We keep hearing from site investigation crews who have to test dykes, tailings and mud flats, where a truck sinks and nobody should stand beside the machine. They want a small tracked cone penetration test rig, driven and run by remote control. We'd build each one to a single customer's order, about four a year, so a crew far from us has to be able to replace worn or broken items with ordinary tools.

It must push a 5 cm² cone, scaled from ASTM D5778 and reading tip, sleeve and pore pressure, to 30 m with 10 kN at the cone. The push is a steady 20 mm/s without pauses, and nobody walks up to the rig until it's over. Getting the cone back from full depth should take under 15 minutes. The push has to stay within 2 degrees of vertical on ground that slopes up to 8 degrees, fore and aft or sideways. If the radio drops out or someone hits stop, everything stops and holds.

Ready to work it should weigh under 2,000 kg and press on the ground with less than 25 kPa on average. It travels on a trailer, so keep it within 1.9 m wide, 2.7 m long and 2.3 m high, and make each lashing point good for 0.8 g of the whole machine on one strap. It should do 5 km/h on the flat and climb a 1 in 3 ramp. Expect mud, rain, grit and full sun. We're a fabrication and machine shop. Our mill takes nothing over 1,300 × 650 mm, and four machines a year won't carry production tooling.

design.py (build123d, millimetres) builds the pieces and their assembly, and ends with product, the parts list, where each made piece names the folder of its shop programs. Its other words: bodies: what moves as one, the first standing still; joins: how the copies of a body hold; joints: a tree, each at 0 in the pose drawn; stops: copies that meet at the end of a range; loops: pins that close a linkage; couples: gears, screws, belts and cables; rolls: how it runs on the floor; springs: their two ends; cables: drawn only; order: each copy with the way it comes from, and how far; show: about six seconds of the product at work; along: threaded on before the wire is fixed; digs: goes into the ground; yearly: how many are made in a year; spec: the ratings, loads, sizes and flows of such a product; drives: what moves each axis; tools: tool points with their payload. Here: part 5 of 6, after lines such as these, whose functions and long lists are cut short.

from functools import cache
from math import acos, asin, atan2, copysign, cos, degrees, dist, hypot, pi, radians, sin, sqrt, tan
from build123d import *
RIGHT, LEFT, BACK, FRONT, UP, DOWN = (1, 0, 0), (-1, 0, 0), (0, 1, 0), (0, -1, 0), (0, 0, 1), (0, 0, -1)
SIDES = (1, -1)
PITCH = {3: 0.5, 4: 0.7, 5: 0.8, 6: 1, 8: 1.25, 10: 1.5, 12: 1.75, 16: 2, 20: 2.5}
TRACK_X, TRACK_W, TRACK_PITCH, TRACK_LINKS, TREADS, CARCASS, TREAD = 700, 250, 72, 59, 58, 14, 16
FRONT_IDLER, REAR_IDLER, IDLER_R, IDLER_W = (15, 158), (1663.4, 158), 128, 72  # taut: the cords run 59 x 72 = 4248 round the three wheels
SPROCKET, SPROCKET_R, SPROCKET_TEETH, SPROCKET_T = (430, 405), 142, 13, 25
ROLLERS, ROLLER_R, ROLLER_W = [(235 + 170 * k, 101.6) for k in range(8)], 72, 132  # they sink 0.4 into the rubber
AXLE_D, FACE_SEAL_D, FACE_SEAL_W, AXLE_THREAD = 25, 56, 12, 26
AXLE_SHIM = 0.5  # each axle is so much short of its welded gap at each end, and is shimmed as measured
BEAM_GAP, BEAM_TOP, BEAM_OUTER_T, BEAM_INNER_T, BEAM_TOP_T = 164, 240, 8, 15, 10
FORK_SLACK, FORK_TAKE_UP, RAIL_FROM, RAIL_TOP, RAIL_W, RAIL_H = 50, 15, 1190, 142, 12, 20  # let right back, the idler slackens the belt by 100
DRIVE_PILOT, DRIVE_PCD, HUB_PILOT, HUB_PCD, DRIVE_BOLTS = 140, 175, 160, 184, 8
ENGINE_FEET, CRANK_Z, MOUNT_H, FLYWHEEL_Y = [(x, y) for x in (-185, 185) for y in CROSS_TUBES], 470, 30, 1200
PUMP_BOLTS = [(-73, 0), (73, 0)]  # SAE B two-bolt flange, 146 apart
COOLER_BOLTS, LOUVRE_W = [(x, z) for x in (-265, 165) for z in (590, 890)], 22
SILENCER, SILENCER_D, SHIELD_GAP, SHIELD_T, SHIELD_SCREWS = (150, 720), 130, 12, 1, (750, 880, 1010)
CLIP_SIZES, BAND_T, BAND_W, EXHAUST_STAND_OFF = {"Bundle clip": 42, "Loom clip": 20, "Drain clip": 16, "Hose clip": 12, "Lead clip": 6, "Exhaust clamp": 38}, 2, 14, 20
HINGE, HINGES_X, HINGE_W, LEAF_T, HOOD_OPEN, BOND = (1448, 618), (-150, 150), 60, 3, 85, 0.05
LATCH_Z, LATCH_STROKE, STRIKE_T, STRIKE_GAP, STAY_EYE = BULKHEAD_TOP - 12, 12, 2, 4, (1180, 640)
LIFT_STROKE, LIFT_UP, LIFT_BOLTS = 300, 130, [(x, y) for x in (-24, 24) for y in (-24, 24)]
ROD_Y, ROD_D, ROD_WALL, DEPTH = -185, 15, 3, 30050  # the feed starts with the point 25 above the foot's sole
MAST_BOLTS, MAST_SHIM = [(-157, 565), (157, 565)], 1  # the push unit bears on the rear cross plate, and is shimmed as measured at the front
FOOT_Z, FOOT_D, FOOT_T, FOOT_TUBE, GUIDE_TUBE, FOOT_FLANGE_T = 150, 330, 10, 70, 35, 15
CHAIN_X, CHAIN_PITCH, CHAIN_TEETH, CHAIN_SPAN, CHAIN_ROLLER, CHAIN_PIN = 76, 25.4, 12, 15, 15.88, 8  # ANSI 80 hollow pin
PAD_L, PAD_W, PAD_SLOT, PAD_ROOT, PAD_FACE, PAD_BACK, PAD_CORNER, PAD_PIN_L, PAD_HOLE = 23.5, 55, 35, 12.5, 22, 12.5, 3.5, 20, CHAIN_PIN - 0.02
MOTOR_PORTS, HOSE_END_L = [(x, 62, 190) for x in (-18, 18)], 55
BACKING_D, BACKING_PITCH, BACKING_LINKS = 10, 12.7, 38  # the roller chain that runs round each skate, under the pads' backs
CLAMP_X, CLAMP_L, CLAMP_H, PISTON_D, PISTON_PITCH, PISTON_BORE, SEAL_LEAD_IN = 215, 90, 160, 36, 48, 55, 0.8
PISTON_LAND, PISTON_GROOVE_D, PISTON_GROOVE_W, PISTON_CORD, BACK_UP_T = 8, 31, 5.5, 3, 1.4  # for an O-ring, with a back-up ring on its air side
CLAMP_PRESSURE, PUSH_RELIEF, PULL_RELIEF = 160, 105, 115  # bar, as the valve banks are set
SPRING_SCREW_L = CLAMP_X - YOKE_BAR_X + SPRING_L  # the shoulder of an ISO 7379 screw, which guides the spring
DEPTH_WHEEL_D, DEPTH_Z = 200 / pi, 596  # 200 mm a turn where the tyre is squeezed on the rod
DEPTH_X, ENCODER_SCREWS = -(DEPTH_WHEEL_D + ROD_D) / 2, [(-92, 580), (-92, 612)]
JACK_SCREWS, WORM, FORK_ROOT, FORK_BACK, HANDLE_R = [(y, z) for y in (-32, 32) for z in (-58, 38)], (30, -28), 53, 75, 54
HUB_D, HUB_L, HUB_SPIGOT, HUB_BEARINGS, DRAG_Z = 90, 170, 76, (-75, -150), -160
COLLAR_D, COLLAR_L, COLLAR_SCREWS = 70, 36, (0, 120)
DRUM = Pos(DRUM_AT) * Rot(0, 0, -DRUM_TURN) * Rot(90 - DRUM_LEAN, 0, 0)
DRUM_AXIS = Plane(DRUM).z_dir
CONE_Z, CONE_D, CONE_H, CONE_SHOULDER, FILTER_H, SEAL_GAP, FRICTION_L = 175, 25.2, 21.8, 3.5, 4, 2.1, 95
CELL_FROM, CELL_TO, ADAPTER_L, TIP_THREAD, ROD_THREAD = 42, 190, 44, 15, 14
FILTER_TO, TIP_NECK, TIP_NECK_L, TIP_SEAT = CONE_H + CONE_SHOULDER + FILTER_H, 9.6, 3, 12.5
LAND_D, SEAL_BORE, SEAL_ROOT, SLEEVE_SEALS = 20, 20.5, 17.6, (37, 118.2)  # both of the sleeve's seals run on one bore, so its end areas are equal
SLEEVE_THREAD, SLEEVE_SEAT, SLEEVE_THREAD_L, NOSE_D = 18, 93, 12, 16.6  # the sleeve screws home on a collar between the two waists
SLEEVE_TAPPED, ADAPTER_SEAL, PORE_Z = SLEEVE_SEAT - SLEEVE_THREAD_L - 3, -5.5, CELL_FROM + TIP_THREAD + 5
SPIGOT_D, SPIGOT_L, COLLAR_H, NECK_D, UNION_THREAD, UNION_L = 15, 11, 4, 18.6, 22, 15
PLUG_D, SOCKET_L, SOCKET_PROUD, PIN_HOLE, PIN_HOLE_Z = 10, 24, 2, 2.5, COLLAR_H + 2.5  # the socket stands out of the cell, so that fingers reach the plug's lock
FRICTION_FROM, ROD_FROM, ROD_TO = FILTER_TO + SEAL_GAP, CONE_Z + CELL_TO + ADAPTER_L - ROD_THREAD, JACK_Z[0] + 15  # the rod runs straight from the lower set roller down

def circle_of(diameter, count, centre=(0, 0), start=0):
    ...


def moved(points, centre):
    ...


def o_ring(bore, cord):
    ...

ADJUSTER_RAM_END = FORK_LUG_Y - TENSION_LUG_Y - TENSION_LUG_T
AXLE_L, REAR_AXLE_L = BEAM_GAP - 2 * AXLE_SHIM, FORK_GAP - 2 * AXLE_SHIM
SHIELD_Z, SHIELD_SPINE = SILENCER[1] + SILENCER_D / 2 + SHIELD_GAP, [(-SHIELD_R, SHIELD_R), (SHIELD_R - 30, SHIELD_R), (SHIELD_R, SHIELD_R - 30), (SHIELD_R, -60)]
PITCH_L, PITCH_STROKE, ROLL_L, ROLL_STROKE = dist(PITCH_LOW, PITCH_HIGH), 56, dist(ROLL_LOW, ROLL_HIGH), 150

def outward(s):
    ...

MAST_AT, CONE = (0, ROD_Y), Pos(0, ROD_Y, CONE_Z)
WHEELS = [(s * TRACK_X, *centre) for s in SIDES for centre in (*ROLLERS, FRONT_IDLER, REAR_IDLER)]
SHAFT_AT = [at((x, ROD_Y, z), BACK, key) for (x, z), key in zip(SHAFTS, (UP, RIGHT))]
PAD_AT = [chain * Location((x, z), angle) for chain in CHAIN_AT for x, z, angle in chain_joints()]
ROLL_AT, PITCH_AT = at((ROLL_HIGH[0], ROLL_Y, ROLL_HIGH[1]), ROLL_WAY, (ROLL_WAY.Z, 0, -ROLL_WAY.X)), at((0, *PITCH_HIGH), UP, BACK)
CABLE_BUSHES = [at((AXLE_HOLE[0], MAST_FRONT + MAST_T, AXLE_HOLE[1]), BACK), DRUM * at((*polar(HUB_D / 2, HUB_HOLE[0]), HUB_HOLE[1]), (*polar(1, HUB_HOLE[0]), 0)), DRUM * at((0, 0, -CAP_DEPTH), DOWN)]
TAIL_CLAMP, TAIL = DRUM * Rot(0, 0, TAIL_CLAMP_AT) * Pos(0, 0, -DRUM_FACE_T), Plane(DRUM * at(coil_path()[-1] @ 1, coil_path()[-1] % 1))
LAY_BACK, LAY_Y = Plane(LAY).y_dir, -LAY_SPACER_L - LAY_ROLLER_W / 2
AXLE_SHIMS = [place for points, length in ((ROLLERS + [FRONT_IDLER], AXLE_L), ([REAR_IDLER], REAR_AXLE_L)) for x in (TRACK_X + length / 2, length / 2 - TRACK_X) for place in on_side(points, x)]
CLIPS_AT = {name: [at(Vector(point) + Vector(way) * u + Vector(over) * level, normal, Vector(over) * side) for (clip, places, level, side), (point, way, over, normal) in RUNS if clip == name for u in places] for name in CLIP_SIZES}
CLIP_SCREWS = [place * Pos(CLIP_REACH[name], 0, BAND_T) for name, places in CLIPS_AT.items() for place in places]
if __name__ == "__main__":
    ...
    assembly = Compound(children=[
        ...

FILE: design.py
        CONE * Pos(0, 0, FRICTION_FROM + FRICTION_L + SEAL_GAP / 2) * o_ring(LAND_D, 2.5),  # Upper seal-1
        CONE * Pos(0, 0, SLEEVE_SEALS[0]) * o_ring(17, 1.8),  # Nose seal-1
        CONE * Pos(0, 0, SLEEVE_SEALS[1]) * o_ring(17, 1.8),  # Sleeve seal-1
        CONE * Pos(0, 0, CELL_FROM + TIP_NECK_L / 2) * o_ring(9, 1.8),  # Tip seal-1
        CONE * Pos(0, 0, CELL_TO + ADAPTER_SEAL) * o_ring(12, 1.5),  # Adapter seal-1
    ])


# The product

BLACK, STAINLESS, YELLOW, DARK = "#17181c paint", "stainless steel", "#f2d23c plastic", "#202124 plastic"
S355, S235, S304, C45, BRONZE = "structural steel S355", "mild steel S235", "stainless steel 304", "steel C45", "phosphor bronze"
S420, CRMO = "stainless steel 420", "alloy steel 42CrMo4"


def made(material, finish, **counts):
    return {key.replace("_", " ").capitalize(): (n, {"folder": key, "material": material, "finish": finish}) for key, n in counts.items()}


def bought(n, name, **more):
    return n, {"bought": name, **more}


def unit(n, name, grams, finish=BLACK, material="steel", **more):
    return bought(n, name, grams=grams, finish=finish, material=material, **more)


def thread(d, start, end, male=False, pitch=None):
    return {"male": male, "d": d, "pitch": pitch or PITCH[d], "from": list(start), "to": list(end)}


def tapped_at(points, d, z0, z1):
    return [thread(d, (*p, z0), (*p, z1)) for p in points]


TRAVEL = "travel drive: piston motor 12 cm3 with planetary gearbox 25:1 and spring brake, 1400 N m"
FEED = "gear motor: orbital motor 12.5 cm3 with planetary gearbox 40:1 and counterbalance valves, SAE A"
VALVE_BANK = ("proportional valve bank, 3 pressure-compensated sections to order, with unloading valve, relief valve 200 bar, "
              f"port reliefs (feed {PUSH_RELIEF} bar down, {PULL_RELIEF} bar up), reducing valve (clamp {CLAMP_PRESSURE} bar) and pressure sensor, 12 V 1.8 A, IP67")
JACK, IDLER, NEEDLE = "worm screw jack 10 kN, gearbox 4:1, lead screw Tr18x4", "idler sprocket ANSI 80, 12 teeth, with sealed needle roller bearing, bore 20, 30 kN static", "sealed needle roller bearing NA6904 UU, 20 x 37 x 30"
LAY_ROLLER = "U-groove track roller LFR5204-16, sealed double-row ball bearing, 20 x 52 x 22.6"
ENCODER, SLIP = "measuring wheel encoder on a sprung arm, 2000 pulses, 12 V", "capsule slip ring, 8 ways, 2 A"
LIFT_RAM, PITCH_RAM, ROLL_RAM = [f"hydraulic cylinder {size} and load-holding valves, 200 bar" for size in (
    f"40/25 x {LIFT_STROKE} with rear flange", f"40/20 x {PITCH_STROKE} with spherical eyes", f"32/20 x {ROLL_STROKE} with spherical eyes")]
HOOD_HINGE, HOOD_LATCH = f"stop hinge, stainless, {HINGE_W} wide, opens {HOOD_OPEN} degrees", f"weld-on spring plunger, pin 6, stroke {LATCH_STROKE}"
ROLLER = f"track roller {2 * ROLLER_R} x {ROLLER_W} for {TRACK_W} mm rubber track, with shaft, oil-filled, floating face seals, 15 kN"
TRACK_IDLER = f"track idler {2 * IDLER_R} for {TRACK_W} mm rubber track, with shaft, tapered roller bearings, oil-filled, floating face seals, 60 kN static"
ADJUSTER = f"track adjuster: grease cylinder, stroke {FORK_SLACK + FORK_TAKE_UP}, with recoil spring set to 20 kN"
TUBING = "coiled tubing 15 x 3, stainless, hard-drawn to 800 MPa, 33 m in one length from the tube mill, one end threaded M15x1"

PIECES = {
    **made(S355, BLACK, floor=1, chassis_side=2, front_plate=1, bulkhead=1, nose=1, cross_tube=2, tube_flange=4, tower_rib=2, tower_top=1, tower_cheek=2, chassis_eye=4, hose_rail=2,
           outer_beam=2, inner_beam=2, beam_top=2, beam_gusset=4, tension_lug=2, fork_cheek=4, fork_rail=4, fork_lug=2, roller_keeper=16,
           carriage_plate=1, carriage_rib=2, sleeve=2, lift_shelf=1, mount_arm=2, upper_lug=2, gimbal=1, tilt_plate=1, lower_lug=2, tilt_boss=1, pin_boss=1, roll_pin=1, roll_retainer=1,
           front_cross_plate=1, rear_cross_plate=1, deck=1, cross_rib=2, end_rib=2, wing_plate=2, post_rib=2, lashing_eye=1, ballast_plate=6, post=2, post_foot=2, foot_plate=1, foot_tube=1, guide_mouth=1, guide_tube=1, foot_flange=1, foot_gusset=4),
    **made(S235, BLACK, tank_base=2, tank_wall=3, suction_wall=1, tank_top=1, filter_top=1, battery_tray=1, battery_bar=1, hood_strike=1, air_baffle=1, pump_cover=2, cover_plate=2),
    **made("wear steel 450 HB", BLACK, sprocket=2),
    **made(C45, "zinc steel", trunnion=2, gear=2), **made(CRMO, "zinc steel", cylinder_pin=4, mast_pin=5, lay_pin=2, handle=2),
    **made(C45, "chrome", piston=3), **made(S420, "blackened steel", column=2), **made("spring steel", "zinc steel", clamp_spring=2),
    **made(CRMO, "blackened steel", drive_shaft=2), **made("wear steel 450 HB", "blackened steel", skate=2, pad=84),
    **made("tool steel O1", "blackened steel", groove_roller=5),
    **made(S304, STAINLESS, keeper=4, front_push_plate=1, rear_push_plate=1, top_bar=1, corner_block=2, spacer_bar=2, bearing_housing=4, tension_block=4, slide_pin=2,
           yoke_plate=2, yoke_bar=1, depth_wheel=1, head_base=1, front_head_plate=1, rear_head_plate=1, head_side=1, head_lug=2, roller_fork=2,
           drum_axle=1, drum_face=1, drum_rim=1, drum_hub=1, drum_spacer=1, drum_rib=5, drum_guard=1, guard_rib=3, guard_collar=1, lay_arm=1, lay_spacer=2, tail_clamp=1, heat_shield=1),
    **made(S420, STAINLESS, skate_pin=4, rod_adapter=1, union_nut=1, load_cell=1, friction_sleeve=1, cone_tip=1),
    **made(BRONZE, "bronze", bush=6, trunnion_bush=2, skate_spacer=4, yoke_spacer=4, roller_spacer=6),
    **made("aluminium 7075-T6", "aluminium", clamp_block=1),
    **made("aluminium 6061-T6", "aluminium", converter_box=1, converter_lid=1, handwheel=2),
    **made("acetal (POM)", DARK, rod_guide=1), **made("aluminium 6061-T6", BLACK, hub_cap=1),
    **made("ASA", YELLOW, hood=1, right_front_panel=1, right_rear_panel=1, left_front_panel=1, left_rear_panel=1),
    **made("FR4", "green plastic", converter_board=1), **made("rubber EPDM", "black rubber", converter_gasket=1),

    "Track": unit(2, f"rubber track belt {TRACK_W} x {TRACK_PITCH} x {TRACK_LINKS}, steel cords and bars", 57000, "black rubber", "rubber"),
    "Track roller": unit(16, ROLLER, 7600), "Idler": unit(4, TRACK_IDLER, 16000),
    **{name: unit(n, sold_as, grams, "zinc steel", threads=[thread(12, (0, 0, s * length / 2), (0, 0, s * (length / 2 - AXLE_THREAD))) for s in SIDES])
       for name, n, sold_as, grams, length in (("Roller axle", 16, ROLLER, 1100, AXLE_L), ("Front axle", 2, TRACK_IDLER, 1400, AXLE_L), ("Rear axle", 2, TRACK_IDLER, 1200, REAR_AXLE_L))},
    "Axle shim": unit(40, f"shim washer 13 x 37 x {AXLE_SHIM}, from a set of 0.1 to 0.5", 3.7, STAINLESS), "Mast shim": unit(2, f"shim washer 17 x 50 x {MAST_SHIM}, from a set of 0.2 to 1", 13.6, STAINLESS),
    "Track adjuster": unit(2, ADJUSTER, 9000, threads=[thread(20, (0, 0, 0), (0, 0, -36), True)]),
    "Adjuster ram": unit(2, ADJUSTER, 1650, "chrome", threads=tapped_at([(0, 0)], 12, ADJUSTER_RAM_END, ADJUSTER_RAM_END - AXLE_THREAD)),
    "Travel motor": unit(2, TRAVEL, 19000, threads=tapped_at(circle_of(DRIVE_PCD, DRIVE_BOLTS), 10, 0, 16)),
    "Travel hub": unit(2, TRAVEL, 11000, threads=tapped_at(circle_of(HUB_PCD, DRIVE_BOLTS), 10, (BEAM_GAP - SPROCKET_T) / 2, (BEAM_GAP - SPROCKET_T) / 2 - 16)),
    "Inner ring": bought(6, "BEARING 6205"), "Outer ring": bought(6, "BEARING 6205"),  # 2RS
    "Support washer": unit(2, "support washer DIN 988 SS 42 x 52 x 2.5", 14, "steel"),
    "Wave washer": unit(2, "bearing preload wave washer 42 x 51 x 0.5, 200 N", 3, STAINLESS, "stainless spring steel 301", flexible=True),
    "Circlip": unit(8, "circlip DIN 471 25 x 1.2", 2, STAINLESS, "stainless spring steel 301", flexible=True), "Grease nipple": unit(3, "grease nipple DIN 71412 A M6", 3, "zinc steel", threads=[thread(6, (0, 0, 0), (0, 0, -6), True)]),
    "Engine": unit(1, "diesel engine, 4 cylinders, 33 kW, with alternator 12 V 90 A, starter, air cleaner, belt guard and silencer", 165000, "dark grey paint",
                   threads=[thread(12, (x, 0, z), (x, -25, z)) for x, z in PUMP_BOLTS] + tapped_at([(SILENCER[0], y - FLYWHEEL_Y) for y in SHIELD_SCREWS], 6, SHIELD_Z - CRANK_Z, SHIELD_Z - CRANK_Z - SHIELD_GAP)),
    "Engine mount": unit(4, "rubber bobbin mount 50 x 30, M10", 150, "black rubber", threads=[thread(10, (0, 0, 0), (0, 0, -10), True), thread(10, (0, 0, MOUNT_H), (0, 0, MOUNT_H - 15))]),
    "Pump": unit(1, "tandem piston pump 2 x 11 cm3 with charge pump, brake valve and double gear pump 2 x 3 cm3, SAE B, four proportional coils 12 V 1.2 A", 26000),
    "Cooler": unit(1, "radiator and oil cooler with brushless pusher fan 12 V 500 W, 0.8 m3/s at 270 Pa", 16000, threads=tapped_at(COOLER_BOLTS, 8, 0, -15)),
    **{name: unit(len(CLIPS_AT[name]), f"{kind} {CLIP_SIZES[name]} x {BAND_W}, for M6", grams, STAINLESS) for kind, names in (
        ("rubber-lined P-clip", {"Bundle clip": 26, "Loom clip": 14, "Drain clip": 12, "Hose clip": 10, "Lead clip": 7}), ("stand-off pipe clamp", {"Exhaust clamp": 55})) for name, grams in names.items()},
    "Filler": unit(2, "weld-on filler neck with breather cap", 350),
    "Dip tube": unit(3, "weld-in tank fitting with dip tube, 37 degree flare", 300), "Suction port": unit(1, "weld-in hose spigot, bore 32", 190),
    "Return filter": unit(1, "weld-in tank-top return filter, 10 um, 60 l/min, with bypass", 1500), "Drain plug": unit(2, "weld-on drain boss with magnetic plug", 130),
    "Battery": unit(1, "starter battery 12 V 50 Ah, LB1", 12500, DARK, "PP"), "Battery fuse": unit(1, "battery terminal clamp with fuse 12 V 125 A", 90, "red plastic", "brass"),
    "Valve bank": unit(2, VALVE_BANK, 9000, "dark grey paint"),
    "Controller": unit(1, "sealed CAN controller 12 V, 24 outputs of 3 A, IP67", 700, DARK, "aluminium"),
    "Radio": unit(1, "radio modem 900 MHz 1 W, 12 V, with watchdog contact", 400, DARK, "aluminium"),
    "Safety relay": unit(1, "two-channel safety relay 12 V 30 A", 350, "yellow plastic", "PC"),
    "Fuse box": unit(1, "sealed fuse box 12 V 125 A, 8 ways", 400, DARK, "PA6"),
    "Relay box": unit(1, "sealed relay box 12 V, three fused relays of 70 A", 450, DARK, "PA6"),
    "Junction box": unit(1, "sealed sensor junction box, 4 M12 sockets, CAN, 12 V", 250, DARK, "PA6"),
    "Board spacer": unit(4, "nylon spacer 3.2 x 6 x 5", 0.1, "white plastic", "PA6"),
    "Grommet": unit(6, "rubber grommet 60 x 6", 20, "black rubber", "rubber"), "Hose grommet": unit(2, "rubber grommet 60 x 10", 25, "black rubber", "rubber"),
    "Valve grommet": unit(2, "rubber grommet 60 x 15", 30, "black rubber", "rubber"),
    "Column wiper": unit(4, "steel-cased rod wiper 50 x 60 x 7, polyurethane", 15, DARK, "TPU"), "Rod wiper": unit(1, "steel-cased rod wiper 15 x 25 x 7, polyurethane", 5, DARK, "TPU"),
    "Cable bush": unit(3, "rubber sealing bush 5 x 10", 1, "black rubber", "rubber EPDM"),
    "Hinge leaf": unit(2, HOOD_HINGE, 85, STAINLESS), "Hinge flap": unit(2, HOOD_HINGE, 65, STAINLESS), "Hood latch": unit(1, HOOD_LATCH, 45), "Latch pin": unit(1, HOOD_LATCH, 35, DARK),
    "Stay pad": unit(1, "bonding pad 30 with eye", 20, STAINLESS), "Stay eye": unit(1, "eye bolt M6", 12, STAINLESS, threads=[thread(6, (0, 0, 0), (0, 0, -9), True)]),
    "Stop button": unit(1, "emergency stop switch 22 mm, two NC contacts, IP67", 70, "#5a1512 plastic", "PA6", threads=[thread(22, (0, 0, 0), (0, 0, -15), True, 1)]),
    "Key switch": unit(1, "key start switch 22 mm, 12 V", 70, "chrome", threads=[thread(22, (0, 0, 0), (0, 0, -15), True, 1)]),
    "Lamp": unit(3, "indicator lamp 22 mm, 12 V 0.3 W", 25, "grey plastic", "PC", threads=[thread(22, (0, 0, 0), (0, 0, -15), True, 1)]),
    "Hour meter": unit(1, "hour meter 52 mm, 12 V", 90, "grey plastic", "PC", threads=[thread(52, (0, 0, 0), (0, 0, -15), True, 1.5)]),
    "Panel nut": unit(5, "ring nut M22x1", 4, DARK, "PA6", threads=[thread(22, (0, 0, 0), (0, 0, 6), False, 1)]),
    "Meter nut": unit(1, "ring nut M52x1.5", 8, DARK, "PA6", threads=[thread(52, (0, 0, 0), (0, 0, 6), False, 1.5)]),
    "Antenna": unit(1, "puck antenna 900 MHz and GNSS, M16 stud", 150, DARK, "ASA", threads=[thread(16, (0, 0, 0), (0, 0, -15), True)]),
    "Gland": bought(2, "GLAND M12"),
    "Lift barrel": unit(1, LIFT_RAM, 4500, threads=tapped_at(LIFT_BOLTS, 8, 0, -18)),
    "Lift ram": unit(1, LIFT_RAM, 1700, "chrome", threads=tapped_at([(0, 0)], 16, 0, 28)),
    "Pitch barrel": unit(1, PITCH_RAM, 1500), "Pitch ram": unit(1, PITCH_RAM, 750, "chrome"),
    "Roll barrel": unit(1, ROLL_RAM, 1600), "Roll ram": unit(1, ROLL_RAM, 800, "chrome"),
    "Guide sleeve": unit(2, "compression limiter sleeve 6.2 x 8 x 8, stainless", 1.3, STAINLESS),
    "Home switch": unit(1, "inductive proximity sensor M12x1, 12 V, IP68", 40, STAINLESS, threads=[thread(12, (0, 0, 0), (0, 0, FOOT_TUBE / 2 - 14), True, 1)]),
    "Gear key": unit(2, "parallel key DIN 6885 A 8x7x80", 34, "steel"), "Motor key": unit(2, "parallel key DIN 6885 A 8x7x56", 24, "steel"),
    "Drive sprocket": unit(2, "sprocket ANSI 80, 12 teeth, bore 30 with keyway", 1350, "blackened steel"),
    "Idler sprocket": unit(2, IDLER, 900, "blackened steel"), "Idler race": unit(2, IDLER, 250, "steel"),
    "Feed motor": unit(2, FEED, 11500, threads=[thread(16, (x, y, z), (x, y - 14, z), False, 1.5) for x, y, z in MOTOR_PORTS]), "Feed output": unit(2, FEED, 350, "steel"),
    "Hose end": unit(4, "swaged hose end with swivel nut and union M16x1.5", 110, "zinc steel", threads=[thread(16, (0, 0, 0), (0, 0, -12), True, 1.5)]),
    "Chain": unit(2, "hollow pin roller chain ANSI 80HP, 42 links", 2400, "blackened steel"),
    "Backing chain": unit(2, f"recirculating roller chain, {BACKING_LINKS} hardened rollers {BACKING_D} x {PAD_W + 1}, pitch {BACKING_PITCH}", 1500, "steel"),
    "Pad pin": bought(168, f"ISO2338 {CHAIN_PIN}x{PAD_PIN_L}"),
    "Spring screw": unit(2, f"shoulder screw ISO 7379 12 x {SPRING_SCREW_L}, M10", 128, "blackened steel", threads=[thread(10, (0, 0, -SPRING_SCREW_L), (0, 0, -SPRING_SCREW_L - 16), True)]),
    "Piston seal": bought(3, f"ORING {PISTON_GROOVE_D}x{PISTON_CORD}", material="rubber NBR"),
    "Back-up ring": unit(3, f"back-up ring {PISTON_GROOVE_D} x {PISTON_D} x {BACK_UP_T}, PTFE, scarf-cut", 0.8, "white plastic", "PTFE", flexible=True),
    "Gauge": unit(1, "pressure gauge 63 mm, 250 bar, on a swivel tee M12x1.5", 300, STAINLESS, threads=[thread(12, (0, 0, 0), (0, 0, -9), True, 1.5)]),
    "Clamp port": unit(1, "test and bleed coupling M12x1.5", 30, "zinc steel", threads=[thread(12, (0, 0, 0), (0, 0, -11), True, 1.5)]),
    "Encoder": unit(1, ENCODER, 450, "dark grey paint", "aluminium", threads=tapped_at(moved(ENCODER_SCREWS, (-DEPTH_X, -DEPTH_Z)), 6, 0, 12)),
    "Encoder shaft": unit(1, ENCODER, 35, STAINLESS), "Depth tyre": unit(1, "rubber tyre 56 x 12 for a 200 mm measuring wheel", 12, "black rubber", "rubber NBR"),
    "Tilt sensor": unit(1, "two-axis tilt sensor, CAN, 12 V, IP67", 120, DARK, "PA6"),
    "Needle race": unit(5, NEEDLE, 40, "steel"), "Needle ring": unit(5, NEEDLE, 100, "steel"),
    "Lay race": unit(2, LAY_ROLLER, 60, "steel"), "Lay roller": unit(2, LAY_ROLLER, 170, "steel"),
    "Jack": unit(2, JACK, 2300, "grey paint"), "Jack worm": unit(2, JACK, 200, "steel"),
    "Jack spindle": unit(2, JACK, 400, "steel", threads=[thread(12, (0, 0, 0), (0, 0, -20), True)]),
    "Slip ring": unit(1, SLIP, 10, DARK, "PA6"), "Slip rotor": unit(1, SLIP, 3, DARK, "PA6"),
    "Drag plunger": unit(1, "spring plunger M10 with acetal nose, 60 N", 12, STAINLESS, threads=[thread(10, (0, 0, 22), (0, 0, HUB_D / 2 + 3), True)]),
    "Rod coil": unit(1, TUBING, 28400, STAINLESS, S304), "Rod": unit(1, TUBING, 900, STAINLESS, S304, threads=[thread(ROD_D, (0, 0, 0), (0, 0, ROD_THREAD + 2), True, 1)]),
    "Tail plug": unit(1, "sealed cable connector for 15 mm tube, 8 ways", 180, STAINLESS),
    "Filter": unit(1, "porous filter ring for a 5 cm2 cone", 1, "white plastic", "HDPE"),
    "Pore sensor": unit(1, "pressure sensor capsule 8 mm, 20 bar, bridge 5 V", 1, STAINLESS),
    "Tip gauge": unit(2, "foil strain gauge, half bridge 350 ohm, 5 V, for a 13 mm round", 0.1, "#b5722a plastic", "PC"),
    "Sleeve gauge": unit(2, "foil strain gauge, half bridge 350 ohm, 5 V, for a 14 mm round", 0.1, "#b5722a plastic", "PC"),
    "Cone socket": unit(1, "potted socket M8x1, 8 ways, 30 V 1.5 A", 3, STAINLESS, threads=[thread(8, (0, 0, SOCKET_L), (0, 0, SOCKET_L - 8), False, 1)]),
    "Cone plug": unit(1, "cable plug M8x1 with swivel lock, 8 ways, 30 V 1.5 A", 5, DARK, "PA6", threads=[thread(8, (0, 0, 0), (0, 0, -6), True, 1)]),
    "Lower seal": bought(1, "ORING 20x2.5", material="rubber NBR"), "Upper seal": bought(1, "ORING 20x2.5", material="rubber NBR"),  # against soil
    **{name: bought(1, f"ORING {size}", material="rubber NBR") for name, size in (("Nose seal", "17x1.8"), ("Sleeve seal", "17x1.8"), ("Tip seal", "9x1.8"), ("Adapter seal", "12x1.5"))},  # against water

    # Screws in tapped steel and aluminium go in with medium thread locker
    "Fork bolt": bought(2, "ISO4017 M12x40"), "Tension nut": bought(2, "ISO4035 M20"), "Shield screw": bought(3, "ISO4762 M6x10"),
    "Roller screw": bought(16, "ISO4762 M6x10", finish="blackened steel"), "Keeper screw": bought(4, "ISO4762 M8x12"), "Outer axle bolt": bought(20, "ISO4017 M12x30"), "Inner axle bolt": bought(20, "ISO4017 M12x30"),
    "Travel screw": bought(16, "ISO4762 M10x30"), "Sprocket screw": bought(16, "ISO4762 M10x40"), "Flange washer": bought(16, "ISO7089 M12"), "Flange bolt": bought(16, "ISO4017 M12x30"),
    "Cooler bolt": bought(4, "ISO4017 M8x20"), "Engine bolt": bought(4, "ISO4017 M10x25"), "Pump screw": bought(2, "ISO4762 M12x35"),
    "Cover screw": bought(4, "ISO7380 M6x10"), "Clip screw": bought(len(CLIP_SCREWS), "ISO4762 M6x8"), "Blanking screw": bought(3, "ISO7380 M6x10", finish="blackened steel"),

    "Tank screw": bought(8, "ISO4762 M8x16"), "Battery screw": bought(2, "ISO4762 M8x190"), "Valve screw": bought(4, "ISO4762 M8x20"),
    "Unit screw": bought(10, "ISO4762 M6x10"), "Board screw": bought(4, "ISO4762 M3x12"), "Lid screw": bought(4, "ISO4762 M4x10"), "Box screw": bought(2, "ISO4762 M5x12"),
    "Hinge screw": bought(4, "ISO7380 M6x10"), "Hub screw": bought(3, "ISO7380 M6x10", finish="blackened steel"), "Panel screw": bought(16, "ISO7380 M6x12", finish="#f2d23c paint"),
    "Panel washer": unit(16, "rubber washer 6 x 12 x 1", 0.1, YELLOW, "rubber EPDM"),
    "Column bolt": bought(2, "ISO4017 M16x40"), "Lift screw": bought(4, "ISO4762 M8x30"), "Ram bolt": bought(1, "ISO4017 M16x40"),
    "Cylinder nut": bought(4, "ISO7040 M16"), "Retainer bolt": bought(1, "ISO4017 M16x35"), "Foot screw": bought(4, "ISO4762 M12x25"), "Guide screw": bought(2, "ISO4762 M6x16"),
    "Bar screw": bought(12, "ISO4762 M8x25"), "Plate screw": bought(12, "ISO4762 M12x30"), "Mast bolt": bought(4, "ISO4017 M16x45"), "Ballast screw": bought(4, "ISO4762 M10x100"),
    "Housing washer": bought(8, "ISO7089 M12"), "Housing bolt": bought(4, "ISO4017 M12x30"), "Motor bolt": bought(4, "ISO4017 M12x45"), "Tension screw": bought(4, "ISO4762 M8x60"),
    "Encoder screw": bought(2, "ISO4762 M6x20"), "Wheel screw": bought(1, "ISO4026 M4x6"), "Sensor screw": bought(2, "ISO4762 M6x16"),
    "Head screw": bought(4, "ISO4762 M10x25"), "Pin nut": bought(5, "ISO7040 M16"), "Lay nut": bought(2, "ISO7040 M16"), "Jack screw": bought(8, "ISO4762 M8x20"),
    "Handwheel screw": bought(2, "ISO4026 M5x10"), "Axle nut": bought(1, "ISO4035 M20x1"), "Guard screw": bought(2, "ISO4026 M8x12"),
    "Piston screw": bought(3, "ISO4762 M8x35"), "Junction screw": bought(2, "ISO4762 M6x10"), "Tail screw": bought(2, "ISO7380 M6x20"), "Tail set screw": bought(1, "ISO4026 M8x30"),
}
for name, threads in {
    "Handle": [thread(8, (0, 0, 0), (0, 0, -9), True)], "Handwheel": tapped_at([(0, -HANDLE_R)], 8, 26, 15),
    "Cone tip": [thread(12, (0, 0, CELL_FROM + TIP_NECK_L), (0, 0, CELL_FROM + TIP_THREAD), True)],
    "Friction sleeve": [thread(SLEEVE_THREAD, (0, 0, SLEEVE_TAPPED), (0, 0, SLEEVE_SEAT), False, 1)],
    "Rod adapter": [thread(ROD_D, (0, 0, ADAPTER_L), (0, 0, ADAPTER_L - ROD_THREAD - 2), False, 1)], "Union nut": [thread(UNION_THREAD, (0, 0, -UNION_L), (0, 0, 1.5), False, 1)],
    "Load cell": [thread(12, (0, 0, CELL_FROM + TIP_NECK_L), (0, 0, CELL_FROM + TIP_THREAD + 2)), thread(SLEEVE_THREAD, (0, 0, SLEEVE_SEAT - SLEEVE_THREAD_L), (0, 0, SLEEVE_SEAT - 2), True, 1),
                  thread(UNION_THREAD, (0, 0, CELL_TO), (0, 0, CELL_TO - UNION_L + 2), True, 1)],
}.items():
    PIECES[name][1]["threads"] = threads


def the(name, *numbers):
    return [f"{name}-{k}" for k in numbers]


def every(*names):
    return [copy for name in names for copy in the(name, *range(1, PIECES[name][0] + 1))]


def share(k, parts, *names):
    """The k-th of equal shares of each piece's copies; k counts from 1."""
    return [copy for name in names for n in [PIECES[name][0] // parts] for copy in every(name)[(k - 1) * n:k * n]]


def put(names, way=UP, travel=150):
    return {"put": [names] if isinstance(names, str) else names, "from": [round(v, 5) for v in way], "travel": travel}


def fed(names, *moves):
    """Put in by several straight moves, listed from the place outward."""
    return {"put": [names] if isinstance(names, str) else names, "path": [[round(v, 3) for v in move] for move in moves]}


def unlatched(step):
    """With the hood's latch held back."""
    return {**step, "aside": {"Latch pin-1": [0, -LATCH_STROKE, 0]}}


def in_place(name, how):
    return {"put": [name], "in_place": how}


def group(name, steps, way=None, travel=150):
    return [{"group": name, "steps": steps}] + ([put("@" + name, way, travel)] if way else [])


def joined(how, first, others):
    return [[first, other, how] for other in others]


def pairs(how, firsts, seconds):
    return [[a, b, how] for a, b in zip(firsts, seconds)]


def bearing(k):
    return [f"Inner ring-{k}", f"Outer ring-{k}"]


def hinge(name, on, point, axis, **more):
    return {"name": name, "type": "hinge", "on": on, "moves": name, "at": list(point), "axis": list(axis), **more}


def slide(name, on, point, axis, stroke, **more):
    return {"name": name, "type": "slide", "on": on, "moves": name, "at": list(point), "axis": list(axis), "range": list(stroke), **more}


def on_mast(point):
    return point[0], ROD_Y, point[1]


HANDS = ((1, 1, "right"), (2, -1, "left"))
TRACK_WHEELS = [(f"{hand} {label}", k, wheel, axle) for k, _, hand in HANDS for label, wheel, axle in [
    *((f"roller {n + 1}", share(k, 2, "Track roller")[n], share(k, 2, "Roller axle")[n]) for n in range(len(ROLLERS))),
    ("front idler", f"Idler-{2 * k - 1}", f"Front axle-{k}"), ("rear idler", f"Idler-{2 * k}", f"Rear axle-{k}")]]


def shims(*centres):
    """The axle shims of the wheels whose middles lie at these (x, y)."""
    return [shim for shim, place in zip(every("Axle shim"), AXLE_SHIMS) if any(dist(centre, tuple(place.position)[:2]) < BEAM_GAP / 2 for centre in centres)]


def track_unit(k, s, hand):
    out, inward, mine = outward(s), outward(-s), lambda *names: share(k, 2, *names)
    fork = [put(mine("Fork lug")), put(mine("Fork cheek"), DOWN), put(mine("Track adjuster", "Adjuster ram"), FRONT), put(mine("Fork bolt"), BACK, 45)]
    steps = [put(mine("Inner beam")), put(mine("Beam top")), put(mine("Outer beam"), out), put(mine("Beam gusset")), put(mine("Tension lug", "Fork rail"), DOWN),
             *group(f"{hand} fork", fork, BACK, 560), put(mine("Tension nut"), FRONT, 40), *(put([wheel, axle], DOWN, 300) for _, side, wheel, axle in TRACK_WHEELS if side == k)]
    outer, inner = [every(name)[8 * k - 8:8 * k] + the(name, 16 + k, 18 + k) for name in ("Outer axle bolt", "Inner axle bolt")]
    steps += [put(shims(*(wheel[:2] for wheel in WHEELS if s * wheel[0] > 0)), DOWN, 150), put(inner, inward, 35), put(mine("Roller keeper") + the("Keeper", k, k + 2), out, 20), put(outer + mine("Roller screw") + the("Keeper screw", k, k + 2), out, 35),
              put(mine("Travel motor", "Travel hub"), out, 300), put(mine("Travel screw"), inward, 35), put(mine("Sprocket"), out, 120), put(mine("Sprocket screw"), out, 45),
              in_place(f"Track-{k}", "wound")]  # an endless belt, levered over the idler while its adjuster is let down
    return group(f"{hand} track", steps, out, 200) + [put(mine(name), inward, 35) for name in ("Flange washer", "Flange bolt")]


TANKS = [(["Tank wall-1", "Suction wall-1"], "Filter top-1", ["Filler-1", "Return filter-1", "Dip tube-3"]), (the("Tank wall", 2, 3), "Tank top-1", ["Filler-2", *the("Dip tube", 1, 2)])]  # oil, fuel


def tank(k, *more):
    walls, top, fittings = TANKS[k - 1]
    return group(f"tank {k}", [put(f"Tank base-{k}"), put(f"Drain plug-{k}", DOWN), *(put(wall) for wall in walls), put(top), put(fittings, UP, 460), *more], UP, 700)


def chain_unit(k):
    mine = lambda *names: share(k, 2, *names)
    shaft = [put(mine("Drive shaft")), put(mine("Gear key"), Plane(SHAFT_AT[k - 1]).x_dir, 20), put(mine("Drive sprocket"), BACK, 130)]
    pads = [put(pad, Plane(place).x_dir, 30) for pad, place in zip(mine("Pad"), PAD_AT[42 * k - 42:])]
    return group(f"chain {k}", [*shaft, put(mine("Idler sprocket", "Idler race")), in_place(f"Chain-{k}", "wound"), *pads,
                                put(mine("Pad pin")[k - 1::2], FRONT, 20), put(mine("Pad pin")[2 - k::2], BACK, 20), put(mine("Gear"), BACK, 70),
                                put(bearing(k), FRONT, 100), put(bearing(k + 2), BACK, 30)], FRONT, 250)


def housing(k, way, washer):
    return group(f"housing {k}", [put(f"Bearing housing-{k}"), put(washer, [-v for v in way], 25)], way, 100)


def skate(k, s, spacers):
    """The spacers ride on dummy pins until the skate's own go in."""
    steps = [put(f"Skate-{k}"), in_place(f"Backing chain-{k}", "wound"), put(share(1, 2, spacers), FRONT, 20), put(share(2, 2, spacers), BACK, 20)]
    return group(f"skate {k}", steps) + [fed(f"@skate {k}", (8 * s, 0, 0), (0, -170, 0))]


def groove_roller(k):
    return group(f"groove roller {k}", [put(f"Groove roller-{k}"), put([f"Needle race-{k}", f"Needle ring-{k}"], FRONT, 40)])


def set_roller(k, *way):
    mine = lambda *names: share(k, 2, *names)
    return [*groove_roller(k + 3), *group(f"fork {k}", [put(mine("Roller fork")), put(f"@groove roller {k + 3}", LEFT, 80)]), fed(f"@fork {k}", *way), put(mine("Slide pin"), BACK, 170),
            put(mine("Jack", "Jack spindle", "Jack worm"), RIGHT, 150), put(mine("Jack screw"), RIGHT, 25), put(mine("Handwheel"), FRONT, 30), put(mine("Handwheel screw"), UP, 12), put(mine("Handle"), FRONT, 15)]


ORDER = [
    put("Floor-1"), put(every("Chassis side")), put(every("Cross tube"), RIGHT, 1100), put("Bulkhead-1", UP, 800), put("Front plate-1", FRONT), put(every("Tower rib"), UP, 800), put("Nose-1", BACK),
    put(["Tower top-1", "Battery tray-1"]), put(["Hood latch-1", "Latch pin-1"], FRONT, 30), *(step for k, s, _ in HANDS for step in (put(f"Tower cheek-{k}", outward(s)), put(share(k, 2, "Tube flange"), outward(s)))),
    put(the("Chassis eye", 1, 2), FRONT), put(the("Chassis eye", 3, 4), BACK), put(every("Hose rail"), UP, 400), put("Air baffle-1", FRONT, 30), put(every("Blanking screw"), FRONT, 15),
    *(step for hand in HANDS for step in track_unit(*hand)),

    *(in_place(grommet, "opened") for grommet in every("Grommet", "Hose grommet", "Valve grommet")), put(every("Valve bank"), FRONT), put(every("Valve screw"), FRONT, 25),
    *(fed(copy, Plane(place).z_dir * 90, (0, 0, 750)) for copy, place in zip(every(*CLIPS_AT, "Clip screw"), 2 * CLIP_SCREWS)),
    put(every("Stop button", "Key switch", "Lamp", "Hour meter"), FRONT, 50), put(every("Panel nut", "Meter nut"), BACK, 45),
    put(every("Controller", "Radio", "Safety relay", "Fuse box", "Relay box"), BACK, 50), fed(every("Unit screw"), (0, 80, 0), (0, 0, 400)),
    *group("converter", [put("Converter box-1"), put(every("Gland"), DOWN, 20), put(every("Board spacer"), FRONT, 40), put("Converter board-1", FRONT, 50), put(every("Board screw"), FRONT, 40), put("Converter gasket-1", FRONT, 20),
                         put("Converter lid-1", FRONT, 20), put(every("Lid screw"), FRONT, 15)], FRONT, 200),
    fed(every("Box screw"), (0, 80, 0), (0, 0, 400)), unlatched(put("Cooler-1", UP, 450)), fed(every("Cooler bolt"), (0, -25, 0), (0, 0, 400)),
    put(every("Engine mount"), UP, 20), put("Engine-1", UP, 800),
    *(fed(share(k, 2, "Engine bolt"), (0, 0, 28), (-100 * s, 0, 0), (0, 0, 600)) for k, s, _ in HANDS),
    put("Pump-1", BACK, 300), put(every("Pump screw"), BACK, 40),
    *group("pump cover", [put("Pump cover-1"), put("Pump cover-2", LEFT), put("Cover plate-1"), put("Cover plate-2", DOWN)], BACK, 220), put(every("Cover screw"), BACK, 15),
    put("Heat shield-1"), put(every("Shield screw"), UP, 15), *tank(1, put("Suction port-1", BACK, 20)), *tank(2), put(every("Tank screw"), UP, 20), put("Battery-1", UP, 600), put("Battery bar-1"), put(every("Battery screw"), UP, 200), put("Battery fuse-1", UP, 20),

    *group("carriage", [
        put("Carriage plate-1"), put("Lift shelf-1", BACK), put(every("Carriage rib"), BACK), put(every("Sleeve"), BACK), put(every("Mount arm", "Upper lug"), FRONT), put(the("Bush", 1, 2), UP, 60), put(the("Bush", 3, 4), DOWN, 60),
        put(the("Column wiper", 1, 2), UP, 15), put(the("Column wiper", 3, 4), DOWN, 15),
        put("Trunnion bush-1", RIGHT, 25), put("Trunnion bush-2", LEFT, 25), put(["Lift barrel-1", "Lift ram-1"], BACK), put("Ram bolt-1", DOWN, 50),
        *(put(f"Grease nipple-{k}", outward(s), 10) for k, s, _ in HANDS)], FRONT, 300),
    put(every("Column"), UP, 880), put(every("Column bolt"), DOWN, 45), put(every("Lift screw") + ["Antenna-1"], UP, 40),
    *group("gimbal", [put("Gimbal-1"), put("Tilt plate-1"), put(every("Lower lug")), put("Tilt boss-1", FRONT), put("Bush-5", BACK, 50), put("Bush-6", FRONT, 50), put("Grease nipple-3", DOWN, 10)], FRONT, 250),
    put("Trunnion-1", RIGHT, 60), put("Trunnion-2", LEFT, 60),
    *group("cross frame", [
        put("Deck-1"), put("Front cross plate-1", FRONT), put("Rear cross plate-1", BACK), put(every("Post", "Cross rib", "End rib"), DOWN), put(every("Post foot"), DOWN),
        put(every("Roll pin", "Pin boss", "Wing plate"), BACK), put(every("Post rib"), FRONT), put("Lashing eye-1"),
        *group("foot", [put("Foot plate-1"), put("Guide mouth-1"), put("Guide tube-1"), put("Foot tube-1", UP, 380), put(every("Foot gusset")), put("Foot flange-1"), put("Home switch-1", BACK, 40)], DOWN),
        put(every("Foot screw"), UP, 30), *group("guide", [put("Rod guide-1"), put("Rod wiper-1", DOWN, 15)], UP, 20), put(every("Guide sleeve"), UP, 15), put(every("Guide screw"), UP, 20)], FRONT, 250),
    put("Roll retainer-1", BACK, 20), put("Retainer bolt-1", BACK, 40),
    fed(["Pitch barrel-1", "Pitch ram-1"], (0, -75, 0), (0, 0, 500)), put(the("Cylinder pin", 1, 2), RIGHT, 80), put(the("Cylinder nut", 1, 2), LEFT, 28),
    put(["Roll barrel-1", "Roll ram-1"], ROLL_AT.x_axis.direction, 150), put("Cylinder pin-3", FRONT, 80), put("Cylinder pin-4", BACK, 80), put("Cylinder nut-3", BACK, 28), put("Cylinder nut-4", FRONT, 28),

    *group("push unit", [
        put("Rear push plate-1"), *housing(3, BACK, "Wave washer-1"), *housing(4, BACK, "Wave washer-2"), put(share(2, 2, "Housing washer"), BACK, 10), put(every("Housing bolt"), BACK, 35),
        put(every("Tilt sensor", "Junction box"), BACK), put(every("Sensor screw", "Junction screw"), BACK, 20),
        put(every("Top bar", "Corner block", "Spacer bar"), FRONT), put(share(2, 2, "Bar screw"), BACK, 30),
        put(["Encoder-1", "Encoder shaft-1"], FRONT), put(every("Encoder screw"), BACK, 25), put("Depth wheel-1", FRONT, 30), put("Wheel screw-1", LEFT, 10), put("Depth tyre-1", FRONT, 30),
        put(the("Tension block", 2, 4), FRONT), *chain_unit(1), *chain_unit(2), *skate(1, 1, "Yoke spacer"), *skate(2, -1, "Skate spacer"), put(the("Tension block", 1, 3), FRONT),
        *group("clamp", [put("Yoke bar-1"), put(every("Yoke plate"), LEFT), put(every("Piston"), RIGHT, 20), put(every("Piston screw"), LEFT, 40), *(in_place(seal, "opened") for seal in every("Back-up ring", "Piston seal")),
                         put("Clamp block-1", RIGHT), put("Clamp port-1", RIGHT, 20), put(every("Clamp spring"), LEFT, 80), put(every("Spring screw"), LEFT, SPRING_SCREW_L + 25)], RIGHT, 260),
        put(every("Skate pin"), FRONT, 180),
        put("Front push plate-1", FRONT), put(share(1, 2, "Bar screw", "Plate screw"), FRONT, 35), put(share(2, 2, "Plate screw"), BACK, 35), put("Gauge-1", UP, 15),
        *(in_place(clip, "opened") for clip in every("Circlip")),
        *housing(1, FRONT, "Support washer-1"), *housing(2, FRONT, "Support washer-2"), put("Motor key-1", UP, 40), put("Motor key-2", RIGHT, 40),
        put(["Feed motor-1", "Feed output-1"], FRONT, 80), put(["Feed motor-2", "Feed output-2"], FRONT, 80), put(share(1, 2, "Housing washer"), FRONT, 10), put(every("Motor bolt"), FRONT, 45), put(every("Hose end"), UP, 15),
        put(the("Mast pin", 1, 2), FRONT, 190), put(every("Tension screw"), UP, 65), put(the("Pin nut", 1, 2), BACK, 28)], UP, 100),
    put("Mast shim-1", LEFT, 70), put("Mast shim-2", RIGHT, 70), put(share(1, 2, "Mast bolt"), FRONT, 50), put(share(2, 2, "Mast bolt"), BACK, 45),
    *(put(ballast, FRONT) for ballast in every("Ballast plate")), put(every("Ballast screw"), FRONT, 110),

    *group("head", [put("Head base-1"), put("Head side-1"), put("Front head plate-1", FRONT), put("Rear head plate-1", BACK), put(every("Head lug")), put("Drum axle-1", DRUM_AXIS), put("Cable bush-1", BACK, 15),
                    put("Lay arm-1", LEFT), put(every("Lay spacer"), -LAY_BACK, 30), *(put(share(k, 2, "Lay race", "Lay roller"), -LAY_BACK, 30) for k in (1, 2)), put(every("Lay pin"), -LAY_BACK, 120), put(every("Lay nut"), LAY_BACK, 28)]),
    put("@head"), put(every("Head screw"), UP, 30),
    *set_roller(1, (-450, 0, 0)),
    *(step for k, way in enumerate((LEFT, LEFT, UP), 1) for step in [
        *groove_roller(k), put(f"@groove roller {k}", way, 350), put(the("Roller spacer", k, k + 3), way, 350), put(f"Mast pin-{k + 2}", FRONT, 190), put(f"Pin nut-{k + 2}", BACK, 28)]),
    *group("guard", [put("Drum guard-1"), put("Guard collar-1", DRUM_AXIS), put(every("Guard rib"), DRUM_AXIS)], DRUM_AXIS, 250),
    *(put(screw, Plane(DRUM * Rot(0, 0, angle)).x_dir, 15) for screw, angle in zip(every("Guard screw"), COLLAR_SCREWS)),
    *group("drum", [put("Drum face-1"), put(["Drum rim-1", "Drum hub-1"], -DRUM_AXIS), put(every("Drum rib"), -DRUM_AXIS), put(bearing(5), DRUM_AXIS, 80), put("Drum spacer-1", -DRUM_AXIS, 100), put(bearing(6), -DRUM_AXIS, 40),
                    put("Cable bush-2", Plane(CABLE_BUSHES[1]).z_dir, 15), put("Tail clamp-1", -DRUM_AXIS), put(every("Tail screw"), DRUM_AXIS, 25), put("Drag plunger-1", -Plane(DRUM).y_dir, 35),
                    *group("coil", [put("Rod coil-1"), put("Tail plug-1", TAIL.z_dir, 25)], -DRUM_AXIS, 250), put("Tail set screw-1", -Plane(TAIL_CLAMP).x_dir, 30)], DRUM_AXIS, 250),
    put("Axle nut-1", DRUM_AXIS, 70), put(["Slip ring-1", "Slip rotor-1"], DRUM_AXIS, 70),
    *group("hub cap", [put("Hub cap-1"), put("Cable bush-3", -DRUM_AXIS, 15)], DRUM_AXIS, 20), put(every("Hub screw"), DRUM_AXIS, 15),
    # The coil's bare free end, which is the rod, is led out by the guard's notch and between the lay rollers, bent over the bow and down through pads and guide.
    # Then the upper roller closes on it. Its adapter screws on below, and comes off again to change rod, guide or wiper.
    put("Rod-1", UP, 1450), *set_roller(2, (10, 0, 0), (0, 0, 200)),
    *group("adapter", [put("Rod adapter-1"), in_place("Adapter seal-1", "opened"), put("Union nut-1", UP, 60)], DOWN, 260),
    # The plug is wired to the cable in the rod. The cable's slack lets it out of the adapter, so that fingers lock it on the cone before the union nut is drawn up.
    put("Cone plug-1", DOWN, 260),
    *group("cone", [put("Load cell-1"), put(["Tip gauge-1", "Sleeve gauge-1"], BACK, 15), put(["Tip gauge-2", "Sleeve gauge-2"], FRONT, 15), put("Pore sensor-1", DOWN, 30), put("Cone socket-1", UP, 30),
                    *(in_place(seal, "opened") for seal in every("Upper seal", "Sleeve seal")), put("Friction sleeve-1", DOWN, 110),
                    *group("tip", [put("Cone tip-1"), put("Filter-1", UP, 35), *(in_place(seal, "opened") for seal in every("Lower seal", "Nose seal", "Tip seal"))], DOWN, 35)], DOWN, 260),

    *(step for k, s, hand in HANDS for step in (put([f"{hand.capitalize()} {end} panel-1" for end in ("front", "rear")], outward(s), 25),
                                                  *(put(share(k, 2, name), outward(s), 15) for name in ("Panel washer", "Panel screw")))),
    put("Stay eye-1", RIGHT, 15),
    *group("hood", [put("Hood-1"), put("Hood strike-1", BACK, 50), *(put(share(k, 2, "Hinge leaf", "Hinge flap"), DOWN, 50) for k in (1, 2)), put("Stay pad-1", DOWN, 30)]),
    unlatched(put("@hood", UP, 300)), put(every("Hinge screw"), BACK, 15),
]

JOINS = [
    # MIG fillet welds on the carrier and the mount
    *joined("weld", "Floor-1", every("Chassis side", "Front plate", "Bulkhead", "Nose", "Tower rib", "Battery tray", "Chassis eye", "Hose rail")),
    *joined("weld", "Front plate-1", every("Tower rib", "Tower top", "Tower cheek", "Chassis side") + the("Chassis eye", 1, 2)),
    *(j for half in every("Pump cover") for j in joined("weld", half, every("Cover plate"))), [*every("Pump cover"), "weld"],
    *joined("weld", "Bulkhead-1", every("Chassis side", "Tower rib", "Hood latch", "Air baffle")), *joined("weld", "Nose-1", every("Chassis side") + the("Chassis eye", 3, 4)), *joined("weld", "Tower top-1", every("Tower cheek")),
    *(j for k in (1, 2) for j in joined("weld", f"Cross tube-{k}", every("Chassis side") + the("Tube flange", k, k + 2))),
    *(j for k in (1, 2) for j in joined("weld", f"Beam top-{k}", share(k, 2, "Inner beam", "Outer beam", "Beam gusset", "Tension lug"))),
    *(j for k in (1, 2) for j in joined("weld", f"Inner beam-{k}", share(k, 2, "Beam gusset", "Tension lug"))), *pairs("weld", every("Outer beam"), every("Tension lug")),
    *pairs("weld", ["Outer beam-1", "Inner beam-1", "Inner beam-2", "Outer beam-2"], every("Fork rail")),
    *(j for k in (1, 2) for j in joined("weld", f"Fork lug-{k}", share(k, 2, "Fork cheek"))),
    *(j for k, (walls, top, fittings) in enumerate(TANKS, 1) for j in [*joined("weld", f"Tank base-{k}", [*walls, f"Drain plug-{k}"]), *joined("weld", top, walls + fittings), [*walls, "weld"]]),
    ["Suction wall-1", "Suction port-1", "weld"],
    *joined("weld", "Carriage plate-1", every("Sleeve", "Lift shelf", "Carriage rib", "Mount arm", "Upper lug")), *joined("weld", "Lift shelf-1", every("Carriage rib")),
    *joined("weld", "Gimbal-1", every("Tilt plate", "Lower lug")), *joined("weld", "Tilt plate-1", every("Lower lug", "Tilt boss")),
    *joined("weld", "Deck-1", every("Front cross plate", "Rear cross plate", "Post", "Cross rib", "End rib", "Wing plate", "Lashing eye")), *pairs("weld", every("End rib"), every("Wing plate")), *pairs("weld", every("Post"), every("Post foot")),
    *joined("weld", "Rear cross plate-1", every("Roll pin", "Pin boss", "Post foot", "Cross rib", "End rib")), *joined("weld", "Front cross plate-1", every("Post foot", "Cross rib", "End rib", "Post rib")),
    *joined("weld", "Foot plate-1", every("Guide mouth", "Foot tube", "Foot gusset")), ["Guide mouth-1", "Guide tube-1", "weld"],
    *joined("weld", "Foot tube-1", every("Foot gusset", "Foot flange")), *joined("weld", "Foot flange-1", every("Foot gusset", "Guide tube")),
    # TIG welds on the stainless mast
    *joined("weld", "Yoke bar-1", every("Yoke plate")), *joined("weld", "Head base-1", every("Head side", "Front head plate", "Rear head plate", "Head lug")),
    *joined("weld", "Head side-1", every("Front head plate", "Rear head plate")), ["Front head plate-1", "Drum axle-1", "weld"],
    *joined("weld", "Drum face-1", every("Drum rim", "Drum hub", "Drum rib")), *joined("weld", "Drum hub-1", every("Drum rib")),
    *joined("weld", "Guard collar-1", every("Drum guard", "Guard rib")), *joined("weld", "Drum guard-1", every("Guard rib")), ["Rear head plate-1", "Lay arm-1", "weld"],
    # Bearings, bushes and pins
    *joined("press", "Drum hub-1", the("Outer ring", 5, 6)), *pairs("press", 2 * every("Drive shaft"), the("Inner ring", 1, 2, 3, 4)),
    *pairs("press", 2 * every("Sleeve") + 2 * ["Gimbal-1"], every("Bush")), *pairs("press", every("Mount arm"), every("Trunnion bush")), *joined("press", "Gimbal-1", every("Trunnion")),
    *pairs("press", sorted(2 * every("Pad"), key=every("Pad").index), every("Pad pin")), *pairs("press", every("Groove roller"), every("Needle ring")),
    *pairs("press", every("Roller fork"), every("Slide pin")), *pairs("linked", every("Skate"), every("Backing chain")),
    *(j for k in (1, 2) for j in joined("linked", f"Chain-{k}", share(k, 2, "Pad pin")[::2])),  # both dowels of a pad stand loose in the chain's hollow pin
    # Rubber, terminals and adhesive
    *pairs("press", ["Front head plate-1", "Drum hub-1", "Hub cap-1"], every("Cable bush")), ["Cable bush-3", "Slip rotor-1", "press"], ["Depth wheel-1", "Depth tyre-1", "press"],
    *pairs("press", 2 * every("Sleeve") + ["Rod guide-1"], every("Column wiper", "Rod wiper")),
    ["Rod coil-1", "Tail plug-1", "crimp"], ["Battery-1", "Battery fuse-1", "clamp"],
    ["Drum axle-1", "Slip ring-1", "glue"], *joined("glue", "Load cell-1", every("Pore sensor", "Tip gauge", "Sleeve gauge", "Cone socket")), *joined("glue", "Hood-1", every("Hood strike", "Hinge flap", "Stay pad")),
]

BODIES = {
    "frame": ["Floor-1"],
    "hood": every("Hood", "Hood strike", "Hinge flap", "Stay pad"), "hood latch": ["Latch pin-1"],
    **{f"{hand} track": share(k, 2, "Travel hub", "Sprocket", "Sprocket screw") for k, _, hand in HANDS},
    **{name: [wheel] for name, _, wheel, _ in TRACK_WHEELS},
    **{f"{hand} fork": share(k, 2, "Fork cheek", "Fork lug", "Fork bolt", "Adjuster ram", "Rear axle") + the("Keeper", k + 2) + the("Keeper screw", k + 2) + the("Outer axle bolt", 18 + k) + the("Inner axle bolt", 18 + k)
       + shims((s * TRACK_X, REAR_IDLER[0])) for k, s, hand in HANDS},
    "lift": every("Carriage plate", "Carriage rib", "Sleeve", "Lift shelf", "Mount arm", "Upper lug", "Trunnion bush", "Lift ram", "Ram bolt", "Column wiper") + the("Bush", 1, 2, 3, 4) + the("Grease nipple", 1, 2) + ["Cylinder pin-1", "Cylinder nut-1"],
    "mast pitch": every("Gimbal", "Trunnion", "Tilt plate", "Lower lug") + the("Bush", 5, 6) + the("Cylinder pin", 2, 3) + the("Cylinder nut", 2, 3) + ["Tilt boss-1", "Grease nipple-3"],
    "pitch barrel": ["Pitch barrel-1"], "pitch ram": ["Pitch ram-1"], "roll barrel": ["Roll barrel-1"], "roll ram": ["Roll ram-1"],
    "mast roll": every("Roll pin", "Roll retainer", "Retainer bolt", "Front cross plate", "Rear cross plate", "Deck", "Post", "Post foot", "Foot plate", "Foot tube", "Guide tube", "Foot flange", "Foot gusset",
                  "Foot screw", "Rod guide", "Home switch", "Front push plate", "Rear push plate", "Top bar", "Corner block", "Spacer bar", "Bar screw", "Plate screw", "Mast bolt", "Bearing housing",
                  "Housing bolt", "Feed motor", "Motor bolt", "Idler race", "Tension block", "Tension screw", "Chain", "Pad", "Pad pin", "Skate spacer", "Clamp block", "Gauge", "Clamp port", "Encoder",
                  "Encoder screw", "Tilt sensor", "Sensor screw", "Junction box", "Junction screw", "Head base", "Front head plate", "Rear head plate", "Head side", "Head lug", "Head screw", "Roller spacer", "Mast pin", "Pin nut", "Jack",
                  "Jack screw", "Drum axle", "Drum spacer", "Axle nut", "Slip ring", "Pin boss", "Cross rib", "Guide sleeve", "Guide screw", "Housing washer", "Spring screw", "Clamp spring",
                  "End rib", "Wing plate", "Post rib", "Lashing eye", "Rod wiper", "Support washer", "Wave washer", "Hose end", "Drum guard", "Guard rib", "Guard collar", "Guard screw",
                  "Guide mouth", "Mast shim", "Ballast plate", "Ballast screw", "Lay arm", "Lay spacer", "Lay race", "Lay pin", "Lay nut")
    + ["Cylinder pin-4", "Cylinder nut-4", "Skate-2", "Backing chain-2", "Cable bush-1"] + the("Skate pin", 3, 4) + the("Circlip", 3, 4, 7, 8) + the("Needle race", 1, 2, 3) + the("Outer ring", 1, 2, 3, 4) + the("Inner ring", 5, 6),
    **{f"{hand} shaft": share(k, 2, "Drive shaft", "Gear key", "Motor key", "Drive sprocket", "Gear", "Feed output") + the("Inner ring", k, k + 2) for k, _, hand in HANDS},
    **{f"{hand} chain idler": [f"Idler sprocket-{k}"] for k, _, hand in HANDS},
    "clamp": every("Yoke plate", "Yoke bar", "Piston", "Piston screw", "Piston seal", "Back-up ring", "Yoke spacer") + ["Skate-1", "Backing chain-1"] + the("Skate pin", 1, 2) + the("Circlip", 1, 2, 5, 6),
    "depth wheel": ["Depth wheel-1", "Depth tyre-1", "Encoder shaft-1", "Wheel screw-1"],
    **{f"groove roller {k}": [f"Groove roller-{k}", f"Needle ring-{k}"] for k in range(1, 6)},
    **{f"lay roller {k}": [f"Lay roller-{k}"] for k in (1, 2)},
    **{f"adjuster {k}": [f"Roller fork-{k}", f"Jack spindle-{k}", f"Slide pin-{k}", f"Needle race-{k + 3}"] for k in (1, 2)},
    **{f"handwheel {k}": share(k, 2, "Handwheel", "Handle", "Handwheel screw", "Jack worm") for k in (1, 2)},
    "drum": every("Drum face", "Drum rim", "Drum hub", "Drum rib", "Slip rotor", "Hub cap", "Hub screw", "Drag plunger", "Rod coil", "Tail clamp", "Tail screw", "Tail set screw", "Tail plug")
    + the("Outer ring", 5, 6) + the("Cable bush", 2, 3),
    "feed": every("Rod", "Rod adapter", "Union nut", "Cone socket", "Cone plug", "Tip gauge", "Sleeve gauge", "Load cell",
                  "Friction sleeve", "Cone tip", "Filter", "Pore sensor", "Lower seal", "Upper seal", "Nose seal", "Sleeve seal", "Tip seal", "Adapter seal"),
}
